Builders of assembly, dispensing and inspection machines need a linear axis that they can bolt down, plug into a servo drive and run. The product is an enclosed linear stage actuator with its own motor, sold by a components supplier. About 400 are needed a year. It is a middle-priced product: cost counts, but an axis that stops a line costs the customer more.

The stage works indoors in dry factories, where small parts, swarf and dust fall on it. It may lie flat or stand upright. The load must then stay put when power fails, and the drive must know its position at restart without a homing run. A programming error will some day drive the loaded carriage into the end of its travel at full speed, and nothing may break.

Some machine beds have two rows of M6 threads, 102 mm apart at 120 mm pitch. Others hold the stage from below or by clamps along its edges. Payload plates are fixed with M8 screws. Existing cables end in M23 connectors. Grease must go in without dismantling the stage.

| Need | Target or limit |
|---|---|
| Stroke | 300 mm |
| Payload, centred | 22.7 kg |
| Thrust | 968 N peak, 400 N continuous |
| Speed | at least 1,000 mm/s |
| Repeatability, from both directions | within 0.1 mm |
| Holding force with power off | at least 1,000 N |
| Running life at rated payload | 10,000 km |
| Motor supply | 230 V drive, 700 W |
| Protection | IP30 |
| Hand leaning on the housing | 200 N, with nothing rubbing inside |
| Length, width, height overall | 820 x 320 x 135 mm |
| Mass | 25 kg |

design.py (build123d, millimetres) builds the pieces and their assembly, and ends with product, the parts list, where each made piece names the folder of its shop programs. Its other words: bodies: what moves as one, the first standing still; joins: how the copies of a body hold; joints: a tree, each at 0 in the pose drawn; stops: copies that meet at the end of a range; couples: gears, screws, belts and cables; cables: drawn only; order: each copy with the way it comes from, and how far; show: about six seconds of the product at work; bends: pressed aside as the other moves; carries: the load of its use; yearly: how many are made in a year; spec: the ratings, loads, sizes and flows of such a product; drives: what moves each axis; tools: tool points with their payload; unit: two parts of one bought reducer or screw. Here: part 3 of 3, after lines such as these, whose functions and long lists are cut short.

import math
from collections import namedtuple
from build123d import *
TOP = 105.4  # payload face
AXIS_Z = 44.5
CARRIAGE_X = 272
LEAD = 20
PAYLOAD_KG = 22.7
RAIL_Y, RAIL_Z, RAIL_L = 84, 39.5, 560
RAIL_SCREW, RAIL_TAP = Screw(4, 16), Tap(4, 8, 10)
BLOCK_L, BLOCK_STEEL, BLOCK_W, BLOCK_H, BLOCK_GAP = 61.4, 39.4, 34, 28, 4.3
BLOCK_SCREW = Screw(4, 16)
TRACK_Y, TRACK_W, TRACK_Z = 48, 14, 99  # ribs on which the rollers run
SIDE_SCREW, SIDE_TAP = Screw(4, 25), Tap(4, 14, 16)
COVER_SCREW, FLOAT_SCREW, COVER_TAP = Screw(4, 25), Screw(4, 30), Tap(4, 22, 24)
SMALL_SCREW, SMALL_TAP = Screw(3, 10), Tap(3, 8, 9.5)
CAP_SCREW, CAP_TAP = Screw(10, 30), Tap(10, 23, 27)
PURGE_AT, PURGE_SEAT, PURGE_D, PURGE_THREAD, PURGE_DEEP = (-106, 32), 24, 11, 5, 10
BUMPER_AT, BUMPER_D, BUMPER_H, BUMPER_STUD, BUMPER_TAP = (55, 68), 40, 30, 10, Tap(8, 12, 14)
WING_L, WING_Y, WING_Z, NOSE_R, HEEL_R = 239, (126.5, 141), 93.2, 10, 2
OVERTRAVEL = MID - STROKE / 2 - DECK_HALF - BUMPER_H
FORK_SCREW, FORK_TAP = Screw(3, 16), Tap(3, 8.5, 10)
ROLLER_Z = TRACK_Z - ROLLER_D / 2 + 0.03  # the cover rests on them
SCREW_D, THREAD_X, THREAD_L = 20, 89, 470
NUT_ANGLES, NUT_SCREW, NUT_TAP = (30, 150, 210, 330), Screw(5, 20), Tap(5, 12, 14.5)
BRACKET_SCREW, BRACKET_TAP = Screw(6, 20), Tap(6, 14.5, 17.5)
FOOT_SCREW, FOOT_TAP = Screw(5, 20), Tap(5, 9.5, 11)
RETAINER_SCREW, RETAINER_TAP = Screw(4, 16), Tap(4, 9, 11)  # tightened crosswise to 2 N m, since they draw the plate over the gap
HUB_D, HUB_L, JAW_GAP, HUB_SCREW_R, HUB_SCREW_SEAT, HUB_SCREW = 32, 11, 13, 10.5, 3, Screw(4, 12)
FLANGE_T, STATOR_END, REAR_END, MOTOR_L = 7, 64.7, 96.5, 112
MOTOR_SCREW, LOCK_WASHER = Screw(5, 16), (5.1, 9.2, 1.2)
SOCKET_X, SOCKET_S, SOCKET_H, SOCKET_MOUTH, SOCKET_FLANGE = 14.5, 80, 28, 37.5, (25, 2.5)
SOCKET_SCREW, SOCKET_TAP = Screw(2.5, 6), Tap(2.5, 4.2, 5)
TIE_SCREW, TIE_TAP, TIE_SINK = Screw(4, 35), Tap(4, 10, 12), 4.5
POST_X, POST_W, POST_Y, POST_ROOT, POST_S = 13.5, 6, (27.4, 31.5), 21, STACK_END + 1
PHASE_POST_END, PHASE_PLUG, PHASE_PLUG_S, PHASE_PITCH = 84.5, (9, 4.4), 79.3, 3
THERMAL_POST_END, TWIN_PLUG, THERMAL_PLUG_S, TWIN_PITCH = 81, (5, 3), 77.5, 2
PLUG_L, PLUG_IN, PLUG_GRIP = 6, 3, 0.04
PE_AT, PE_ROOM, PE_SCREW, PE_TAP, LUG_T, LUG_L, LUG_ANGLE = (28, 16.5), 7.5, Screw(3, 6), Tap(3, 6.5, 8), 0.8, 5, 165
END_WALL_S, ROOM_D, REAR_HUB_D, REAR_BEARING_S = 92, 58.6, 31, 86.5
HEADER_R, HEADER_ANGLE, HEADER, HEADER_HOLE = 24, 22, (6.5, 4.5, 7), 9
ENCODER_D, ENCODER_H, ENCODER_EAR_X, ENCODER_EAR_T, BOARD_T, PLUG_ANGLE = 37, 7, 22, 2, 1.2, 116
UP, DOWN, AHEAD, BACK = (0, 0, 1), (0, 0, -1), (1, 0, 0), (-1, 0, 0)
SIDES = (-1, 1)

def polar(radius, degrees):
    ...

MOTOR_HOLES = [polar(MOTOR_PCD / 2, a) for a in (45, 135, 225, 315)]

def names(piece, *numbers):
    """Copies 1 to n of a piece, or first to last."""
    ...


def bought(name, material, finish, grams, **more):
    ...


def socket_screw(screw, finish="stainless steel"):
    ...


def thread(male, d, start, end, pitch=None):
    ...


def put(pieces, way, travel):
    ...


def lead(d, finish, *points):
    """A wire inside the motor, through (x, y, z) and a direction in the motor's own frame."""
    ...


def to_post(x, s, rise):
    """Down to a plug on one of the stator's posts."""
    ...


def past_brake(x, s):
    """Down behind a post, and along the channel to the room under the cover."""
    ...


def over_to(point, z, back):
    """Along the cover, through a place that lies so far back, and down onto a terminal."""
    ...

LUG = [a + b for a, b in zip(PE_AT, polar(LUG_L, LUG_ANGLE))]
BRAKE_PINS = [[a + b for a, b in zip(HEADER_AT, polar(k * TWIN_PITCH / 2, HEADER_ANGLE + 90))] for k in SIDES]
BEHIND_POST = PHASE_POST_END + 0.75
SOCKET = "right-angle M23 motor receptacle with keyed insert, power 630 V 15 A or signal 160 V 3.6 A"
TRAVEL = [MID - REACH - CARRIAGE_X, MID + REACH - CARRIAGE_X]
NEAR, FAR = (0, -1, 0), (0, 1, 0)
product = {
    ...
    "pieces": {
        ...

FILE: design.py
        "Power insert": bought(SOCKET, "PA6 with brass pins", "#c8480f plastic", 7),
        "Feedback insert": bought(SOCKET, "PA6 with brass pins", "#e6ebcf plastic", 6),
        "Socket O-ring": {"bought": "ORING 16x1.5"},
        "Wave washer": bought("wave spring washer for bearing 6001, 27.6 x 23 x 0.3, 40 N", "spring steel", "bright steel", 0.4, flexible=True),
        "Spring shim": bought("shim ring 20 x 28 x 0.2, steel, DIN 988", "spring steel", "bright steel", 0.5),
        "Magnet strip": bought("magnet strip, flexible, 5 x 1.5, cut to 588", "bonded ferrite magnet", "dark brown plastic", 16),
        "Bumper": bought("rubber stop buffer 40 x 30 between steel plates, M8 x 10 stud, 200 N/mm", "rubber NBR", "black rubber", 85,
                         threads=[thread(True, BUMPER_TAP.d, (0, 0, 0), (0, 0, -BUMPER_STUD))]),
        "Port plug": bought("barbed push-in blanking plug for M12", "LDPE", "#77787a plastic", 0.8),
        "Nut port plug": bought("barbed push-in blanking plug for an 18 hole", "LDPE", "#77787a plastic", 1.3),
        "Bed plug": bought("barbed push-in blanking plug for a 6.6 hole, stem 4 long", "LDPE", "#77787a plastic", 0.2),
        "Warning label": bought("printed label 32 x 40, self-adhesive, warning triangle and text: PROP THE CARRIAGE BEFORE TAKING OFF THE MOTOR. THE BRAKE IS IN THE MOTOR",
                                "polyester", "yellow plastic", 0.4),
        "Purge plug": bought("blanking screw M5 with sealing face", "brass", "chrome", 3, threads=[thread(True, PURGE_THREAD, (0, 0, 0), (0, 0, -6))]),
        "Lock washer": bought("spring lock washer M5, DIN 127 B, 5.1 x 9.2 x 1.2", "zinc steel", "zinc steel", 0.4),
        "Cap washer": {"bought": "ISO7089 M10"},
        "Earth washer": bought("toothed lock washer M5, DIN 6797 A, 5.3 x 10 x 0.6", "spring steel", "zinc steel", 0.2),
        "Lug washer": bought("spring lock washer M3, DIN 127 B, 3.1 x 6.2 x 0.8", "zinc steel", "zinc steel", 0.1),
        "Earth screw": {"bought": "ISO7045 M5x8", "finish": "#3f7d68 paint"},
        "Motor cover screw": {"bought": "ISO7045 M3x20", "finish": "blackened steel"},
        "Cap dowel": {"bought": "ISO2338 5x12"},
        "Housing dowel": {"bought": "ISO2338 5x12"},
        "Bracket dowel": {"bought": "ISO2338 5x12"},
        "Roller pin": {"bought": "ISO2338 4x18"},
        "Rail screw": socket_screw(RAIL_SCREW, "blackened steel"),
        "Block screw": socket_screw(BLOCK_SCREW, "blackened steel"),
        "Bracket screw": socket_screw(BRACKET_SCREW, "blackened steel"),
        "Nut screw": socket_screw(NUT_SCREW, "blackened steel"),
        "Housing screw": socket_screw(FOOT_SCREW, "blackened steel"),
        "Retainer screw": socket_screw(RETAINER_SCREW, "blackened steel"),
        "Hub screw": socket_screw(HUB_SCREW, "blackened steel"),
        "Fork screw": socket_screw(FORK_SCREW, "blackened steel"),
        "Centre screw": socket_screw(SMALL_SCREW, "blackened steel"),
        "Cover screw": socket_screw(COVER_SCREW, "blackened steel"),
        "Floating cover screw": socket_screw(FLOAT_SCREW, "blackened steel"),
        "Socket screw": socket_screw(SOCKET_SCREW, "blackened steel"),
        "Guide screw": socket_screw(SMALL_SCREW),
        "Liner screw": socket_screw(SMALL_SCREW),
        "Clamp screw": socket_screw(SMALL_SCREW),
        "Cap screw": socket_screw(CAP_SCREW),
        "Side screw": socket_screw(SIDE_SCREW),
        "Motor screw": socket_screw(MOTOR_SCREW),
        "Flange screw": socket_screw(SMALL_SCREW),
        "Tie screw": socket_screw(TIE_SCREW),
        "Brake screw": socket_screw(SMALL_SCREW),
        "Disc screw": socket_screw(SMALL_SCREW),
        "Encoder screw": socket_screw(SOCKET_SCREW),
        "Lug screw": socket_screw(PE_SCREW),
    },
    "bodies": {
        "frame": ["Base-1"],
        "carriage": ["Carriage-1", "Nut bracket-1", "Ball nut-1", "Nut nipple-1", *names("Guide block", 4), *names("Block nipple", 4), *names("Block screw", 16),
                     *names("Right guide", 2), *names("Left guide", 2), *names("Centre section", 2), *names("Guide screw", 8), *names("Centre screw", 4),
                     *names("Ramp liner", 2), *names("Liner screw", 4),
                     *names("Fork shim", 2), *names("Roller fork", 2), *names("Roller pin", 2), *names("Fork screw", 4),
                     *names("Bracket dowel", 2), *names("Bracket screw", 4), *names("Nut screw", 4)],
        "screw": ["Ball screw-1", *names("Thrust bearing inner", 2), "Floating bearing inner-1", *names("Bearing spacer", 2), "Locknut-1", "Circlip-1",
                  "Screw hub-1", "Motor hub-1", *names("Hub screw", 2), "Spider-1", "Motor shaft-1", "Rotor-1", "Front bearing inner-1", "Rear bearing inner-1",
                  "Brake hub-1", "Brake key-1", "Brake disc-1", "Encoder disc-1", "Disc screw-1"],
        "near roller": ["Roller-1"],
        "far roller": ["Roller-2"],
    },
    "joins": [
        *[[dowel, "Base-1", "press"] for dowel in names("Cap dowel", 4) + names("Housing dowel", 2)],
        *[[dowel, "Nut bracket-1", "press"] for dowel in names("Bracket dowel", 2)],
        *[[f"Roller pin-{k}", f"Roller fork-{k}", "press"] for k in (1, 2)],
        *[[f"Magnet strip-{k}", cover, "glue"] for k, cover in enumerate(["Side cover-1", "Side cover-2", "Top cover-1", "Top cover-1"], 1)],
        *[[f"Port plug-{k}", "Motor cap-1" if k < 3 else "Far cap-1", "press"] for k in range(1, 5)],  # barbs fold over the thread's crests
        ["Nut port plug-1", "Far cap-1", "press"],
        *[[plug, "Base-1", "press"] for plug in names("Bed plug", 10)],
        *[[label, "Motor cap-1", "glue"] for label in names("Warning label", 2)],
        ["Bearing seal-1", "Fixed housing-1", "press"],
        ["Bearing seal-2", "Bearing retainer-1", "press"],
        *[[f"Strip seal-{1 + (k - 1) % 2}", f"Magnet strip-{k}", "magnet"] for k in range(1, 5)],
        *[[f"Strip clamp-{k}", f"Strip seal-{(k + 1) // 2}", "clamp"] for k in range(1, 5)],
        ["Stator stack-1", "Stator housing-1", "press"],  # dropped into the heated housing
        ["Rotor-1", "Motor shaft-1", "glue"],  # retaining compound for 175 C
        *[[piece, "Motor shaft-1", "press"] for piece in ("Front bearing inner-1", "Rear bearing inner-1", "Brake hub-1")],
        *[[screw, "Top cover-1", "glue"] for screw in names("Floating cover screw", 2)],  # thread locker, since their heads stay free
        ["Circlip-1", "Ball screw-1", "snap"],
        # Each plug is held by its contacts and a friction lock
        ["Encoder plug-1", "Encoder board-1", "press"],
        ["Phase plug-1", "Rear insulator-1", "press"],
        ["Twin plug-1", "Rear insulator-1", "press"],
        ["Twin plug-2", "Brake header-1", "press"],
        ["Screw hub-1", "Ball screw-1", "clamp"],
        ["Motor hub-1", "Motor shaft-1", "clamp"],
    ],
    "joints": [
        {"name": "travel", "type": "slide", "on": "frame", "moves": "carriage", "at": [CARRIAGE_X, 0, RAIL_Z + BLOCK_H], "axis": AHEAD, "range": TRAVEL},
        {"name": "screw", "type": "hinge", "on": "frame", "moves": "screw", "at": [THREAD_X, 0, AXIS_Z], "axis": AHEAD},
        {"name": "near roller", "type": "hinge", "on": "carriage", "moves": "near roller", "at": [CARRIAGE_X, -TRACK_Y, ROLLER_Z], "axis": FAR},
        {"name": "far roller", "type": "hinge", "on": "carriage", "moves": "far roller", "at": [CARRIAGE_X, TRACK_Y, ROLLER_Z], "axis": FAR},
    ],
    "stops": [{"joint": "travel", "at": TRAVEL[0], "between": ["Carriage-1", "Bumper-1"]},
              {"joint": "travel", "at": TRAVEL[1], "between": ["Carriage-1", "Bumper-3"]}],
    "couples": [{"follows": "screw", "drive": "travel", "ratio": -360 / LEAD, "between": ["Ball screw-1", "Ball nut-1"], "unit": True},
                {"follows": "near roller", "drive": "travel", "between": ["Roller-1", "Top cover-1"], "friction": True},
                {"follows": "far roller", "drive": "travel", "between": ["Roller-2", "Top cover-1"], "friction": True}],
    "bends": [[f"Strip seal-{k}", f"{piece}-{k}"] for k in (1, 2) for piece in ("Ramp liner", "Right guide", "Left guide")],
    # Less 0.22 N m for nut, bearings and seals and 15 N for blocks and strips, the motor gives 488 N and 1054 N at 90%;
    # the servo drive limits it to the stage's ratings.
    "drives": [{"joint": "travel", "by": ["Stator stack-1", "Rotor-1"], "rated": 462, "peak": 968, "speed": 1124, "brake": True}],
    "tools": [{"on": "Carriage-1", "at": [CARRIAGE_X, 0, TOP], "payload_kg": PAYLOAD_KG}],
    "carries": [{"on": ["Carriage-1"], "newtons": round(9.81 * PAYLOAD_KG)}],
    # Supply: all rails come from the servo drive in its cabinet, and end at the two M23 sockets (15 A and 3.6 A a pin).
    #   230 V three-phase, 4 A and 8 A peak: drive's inverter -> power socket -> U, V, W (0.75 mm2) -> phase plug -> stator winding.
    #   The fuses and the current and I2t limits are the drive's.
    #   Protective earth: power socket -> green and yellow wire -> its own lug; the frame has the green screw on the motor cap.
    #   Threads, joint faces and screw seats are masked from paint and anodising, so the housings, caps and base are bonded.
    #   24 V, 0.5 A: drive's brake output, with a varistor -> power socket -> brake pair -> twin plug -> brake coil.
    #   8 V, 0.06 A: drive's feedback port -> feedback socket -> eight cores (supply, sine, cosine, data) -> encoder plug.
    #   Thermal switch in the winding: twin plug -> pair -> feedback socket -> drive's fault input.
    #   The stop button acts on the drive's safe torque-off input, which cuts the phases and drops the brake.
    # Each socket is wired on the bench, and its leads end in plugs or a lug. The 40 of spare length for plugging in lies in the elbow
    "cables": [
        *[lead(1.5, colour, *to_post(POST_X, PHASE_PLUG_S + k * PHASE_PITCH, 2 - 2 * k)) for k, colour in ((-1, "brown plastic"), (0, "black plastic"), (1, "blue plastic"))],
        *[lead(1.2, colour, *past_brake(x, BEHIND_POST), *over_to(pin, END_WALL_S + HEADER[2] - PLUG_IN + PLUG_L, back))
          for x, pin, back, colour in zip((SOCKET_X - 1.4, SOCKET_X), BRAKE_PINS, ((5.5, 3), (3, 5)), ("white plastic", "red plastic"))],
        lead(1.5, "green plastic", *past_brake(SOCKET_X + 1.6, BEHIND_POST), *over_to(LUG, REAR_END + 3, (5.5, 4))),
        *[lead(1, "yellow plastic", *to_post(-POST_X, THERMAL_PLUG_S + k * TWIN_PITCH / 2, 3 - k)) for k in SIDES],
        lead(2.6, "grey plastic", *past_brake(-SOCKET_X, THERMAL_POST_END + 2),
             ((*polar(19.5, PLUG_ANGLE), REAR_END + ENCODER_H + BOARD_T + 2), (*polar(-1, PLUG_ANGLE), 0))),
    ],
    # Screws without a lock washer get medium thread locker. The carriage is pushed to the near blocks and tightened there first;
    # far blocks, nut and floating housing follow after a run from end to end. The flange's screws are tightened once the stator is in.
    "order": [
        {"put": ["Base-1"]},
        put(names("Bed plug", 10), UP, 30),
        put(names("Housing dowel", 2), UP, 50),
        put(names("Cap dowel", 2), BACK, 20),
        put(names("Cap dowel", 3, 4), AHEAD, 20),
        put(names("Rail", 2), UP, 30),
        put(names("Rail screw", 20), UP, 30),
        put(names("Guide block", 2), BACK, 260),
        put(names("Guide block", 3, 4), AHEAD, 310),
        put(names("Block nipple", 2), BACK, 20),
        put(names("Block nipple", 3, 4), AHEAD, 20),
        {"group": "retainer", "steps": [{"put": ["Bearing retainer-1"]}, put("Bearing seal-2", AHEAD, 10)]},
        {"group": "fixed housing", "steps": [{"put": ["Fixed housing-1"]}, put("Bearing seal-1", BACK, 10)]},
        {"group": "screw", "steps": [
            {"put": ["Ball screw-1", "Ball nut-1"]},
            put("Nut nipple-1", FAR, 20),  # while its head can still swing round
            put("Nut bracket-1", BACK, 280),
            put(names("Nut screw", 4), AHEAD, 30),
            put(names("Bracket dowel", 2), UP, 20),
            put("Bearing spacer-2", BACK, 70),
            put("@retainer", BACK, 70),
            put(["Thrust bearing inner-2", "Thrust bearing outer-2"], BACK, 60),
            put(["Thrust bearing inner-1", "Thrust bearing outer-1"], BACK, 50),
            put("@fixed housing", BACK, 60),
            put(names("Retainer screw", 4), AHEAD, 20),
            put("Bearing spacer-1", BACK, 40),
            put("Locknut-1", BACK, 30),
            put("Screw hub-1", BACK, 20),
            put("Hub screw-1", UP, 30),
            put("Spider-1", BACK, 20),
            put(["Floating bearing inner-1", "Floating bearing outer-1"], AHEAD, 20),
            put("Circlip-1", AHEAD, 10),
            put("Floating housing-1", AHEAD, 30)]},
        put("@screw", UP, 70),
        put(names("Housing screw", 6), UP, 60),
        {"group": "near side", "steps": [{"put": ["Side cover-1"]}, put("Magnet strip-1", NEAR, 10)]},
        {"group": "far side", "steps": [{"put": ["Side cover-2"]}, put("Magnet strip-2", FAR, 10)]},
        put("@near side", UP, 70),
        put("@far side", UP, 70),
        {"group": "near roller", "steps": [{"put": ["Roller fork-1"]}, put("Roller-1", UP, 20), put("Roller pin-1", NEAR, 20)]},
        {"group": "far roller", "steps": [{"put": ["Roller fork-2"]}, put("Roller-2", UP, 20), put("Roller pin-2", FAR, 20)]},
        {"group": "carriage", "steps": [
            {"put": ["Carriage-1"]},
            put("Ramp liner-1", NEAR, 25),
            put("Ramp liner-2", FAR, 25),
            put(names("Liner screw", 2), NEAR, 25),
            put(names("Liner screw", 3, 4), FAR, 25)]},
        put("@carriage", UP, 30),
        put(names("Block screw", 16) + names("Bracket screw", 4), UP, 50),
        put(names("Fork shim", 2), UP, 30),
        put("@near roller", UP, 30),
        put("@far roller", UP, 30),
        put(names("Fork screw", 4), UP, 30),
        {"group": "motor cap", "steps": [{"put": ["Motor cap-1"]}, put(names("Bumper", 2), AHEAD, 20), put(names("Warning label", 2), BACK, 10)]},
        {"group": "far cap", "steps": [{"put": ["Far cap-1"]}, put(names("Bumper", 3, 4), BACK, 20)]},
        put("@motor cap", BACK, 50),
        put("@far cap", AHEAD, 50),
        put(names("Cap washer", 2), BACK, 30),
        put(names("Cap washer", 3, 4), AHEAD, 30),
        put(names("Cap screw", 2) + names("Side screw", 2), BACK, 50),
        put(names("Cap screw", 3, 4) + names("Side screw", 3, 4), AHEAD, 50),
        {"group": "rotor", "steps": [
            {"put": ["Motor shaft-1"]},
            put("Rotor-1", BACK, 100),
            put("Brake key-1", UP, 15),
            put("Brake hub-1", BACK, 50),
            put(["Front bearing inner-1", "Front bearing outer-1"], AHEAD, 30)]},
        {"group": "brake", "steps": [
            {"put": ["Rear housing-1"]},
            put(["Rear bearing inner-1", "Rear bearing outer-1"], AHEAD, 35),
            put(["Brake body-1", "Brake coil-1", "Brake header-1", "Brake armature-1", "Brake disc-1"], AHEAD, 40),
            put(names("Brake screw", 3), BACK, 20),
            # The brake, earth and feedback leads go through the channels now, before the stator's posts narrow them.
            # Both sockets, with their bushes and O-rings, stay loose on their leads until the posts have their plugs.
            put("Twin plug-2", BACK, 15)]},
        {"group": "motor", "steps": [
            {"put": ["Stator housing-1"]},
            put("Motor flange-1", AHEAD, 20),
            put(names("Flange screw", 4), AHEAD, 20),
            put(["Stator stack-1", "Stator winding-1", "Front insulator-1", "Rear insulator-1"], BACK, 70),
            put("Spring shim-1", BACK, 100),
            put("Wave washer-1", BACK, 100),
            put("@rotor", BACK, 110),
            put("@brake", BACK, 45),
            put(names("Tie screw", 4), BACK, 45),
            put(["Encoder case-1", "Encoder disc-1", "Encoder board-1"], BACK, 15),
            put(names("Encoder screw", 2) + ["Disc screw-1"], BACK, 20),
            put(names("Wire bush", 2), UP, 10),
            put(names("Socket O-ring", 2), UP, 10),
            put(["Phase plug-1", "Twin plug-1"], UP, 15),
            put(["Socket elbow-1", "Socket nose-1", "Power insert-1"], UP, 15),
            put(["Socket elbow-2", "Socket nose-2", "Feedback insert-1"], UP, 15),
            {"put": [f"Socket screw-{k}" for k in (1, 3, 5, 7)], "path": [[0, 0, 7], [15, 0, 0], [0, 0, 40]]},
            {"put": [f"Socket screw-{k}" for k in (2, 4, 6, 8)], "path": [[0, 0, 7], [-45, 0, 0]]},
            put("Encoder plug-1", (0, -polar(1, PLUG_ANGLE)[0], polar(1, PLUG_ANGLE)[1]), 8),
            put("Earth lug-1", BACK, 15),
            put("Lug washer-1", BACK, 15),
            put("Lug screw-1", BACK, 20),
            put("Cover gasket-1", BACK, 20),
            put("Motor cover-1", BACK, 20),
            put(names("Motor cover screw", 4), BACK, 30),
            put("Motor hub-1", AHEAD, 20),
            put("Hub screw-2", NEAR, 30)]},
        put("@motor", BACK, 60),
        *[{"put": [f"{piece}-{k}"], "path": [[-28, 0, 0], [0, -math.copysign(110, x), 0]]}
          for piece in ("Lock washer", "Motor screw") for k, (x, _) in enumerate(MOTOR_HOLES, 1)],

        {"group": "top cover", "steps": [{"put": ["Top cover-1"]}, put("Magnet strip-3", NEAR, 10), put("Magnet strip-4", FAR, 10)]},
        put("@top cover", UP, 30),
        put(names("Cover screw", 2), BACK, 40),
        put(names("Floating cover screw", 2), AHEAD, 45),
        put("Strip seal-1", NEAR, 30),
        put("Strip seal-2", FAR, 30),
        *[put(f"{piece}-{k}", way, 20) for k, way in ((1, NEAR), (2, FAR)) for piece in ("Centre section", "Right guide", "Left guide")],
        put(names("Guide screw", 8) + names("Centre screw", 4), DOWN, 15),
        put(names("Strip clamp", 2) + ["Strip clamp-5", "Earth washer-1"], NEAR, 15),
        put(names("Strip clamp", 3, 4), FAR, 15),
        put(names("Clamp screw", 4) + names("Clamp screw", 9, 10) + ["Earth screw-1"], NEAR, 20),
        put(names("Clamp screw", 5, 8), FAR, 20),
        put(names("Port plug", 2) + ["Purge plug-1"], BACK, 20),
        put(names("Port plug", 3, 4) + ["Nut port plug-1"], AHEAD, 20),
    ],
    "show": [{"move": {"travel": TRAVEL[0] + OVERTRAVEL}, "seconds": 1.2}, {"move": {"travel": TRAVEL[1] - OVERTRAVEL}, "seconds": 2},
             {"move": {"travel": 70}, "seconds": 0.9}, {"move": {"travel": -60}, "seconds": 1}, {"move": {"travel": 0}, "seconds": 0.9}],
    "spec": {"grams": 22500, "size": [None, 2 * WING_Y[1], None], "volts": 230, "watts": 700, "ip": 30,
             "loads": [{"on": "Carriage-1", "newtons": 968, "way": AHEAD, "at": [CARRIAGE_X, 0, TOP]}]},
}
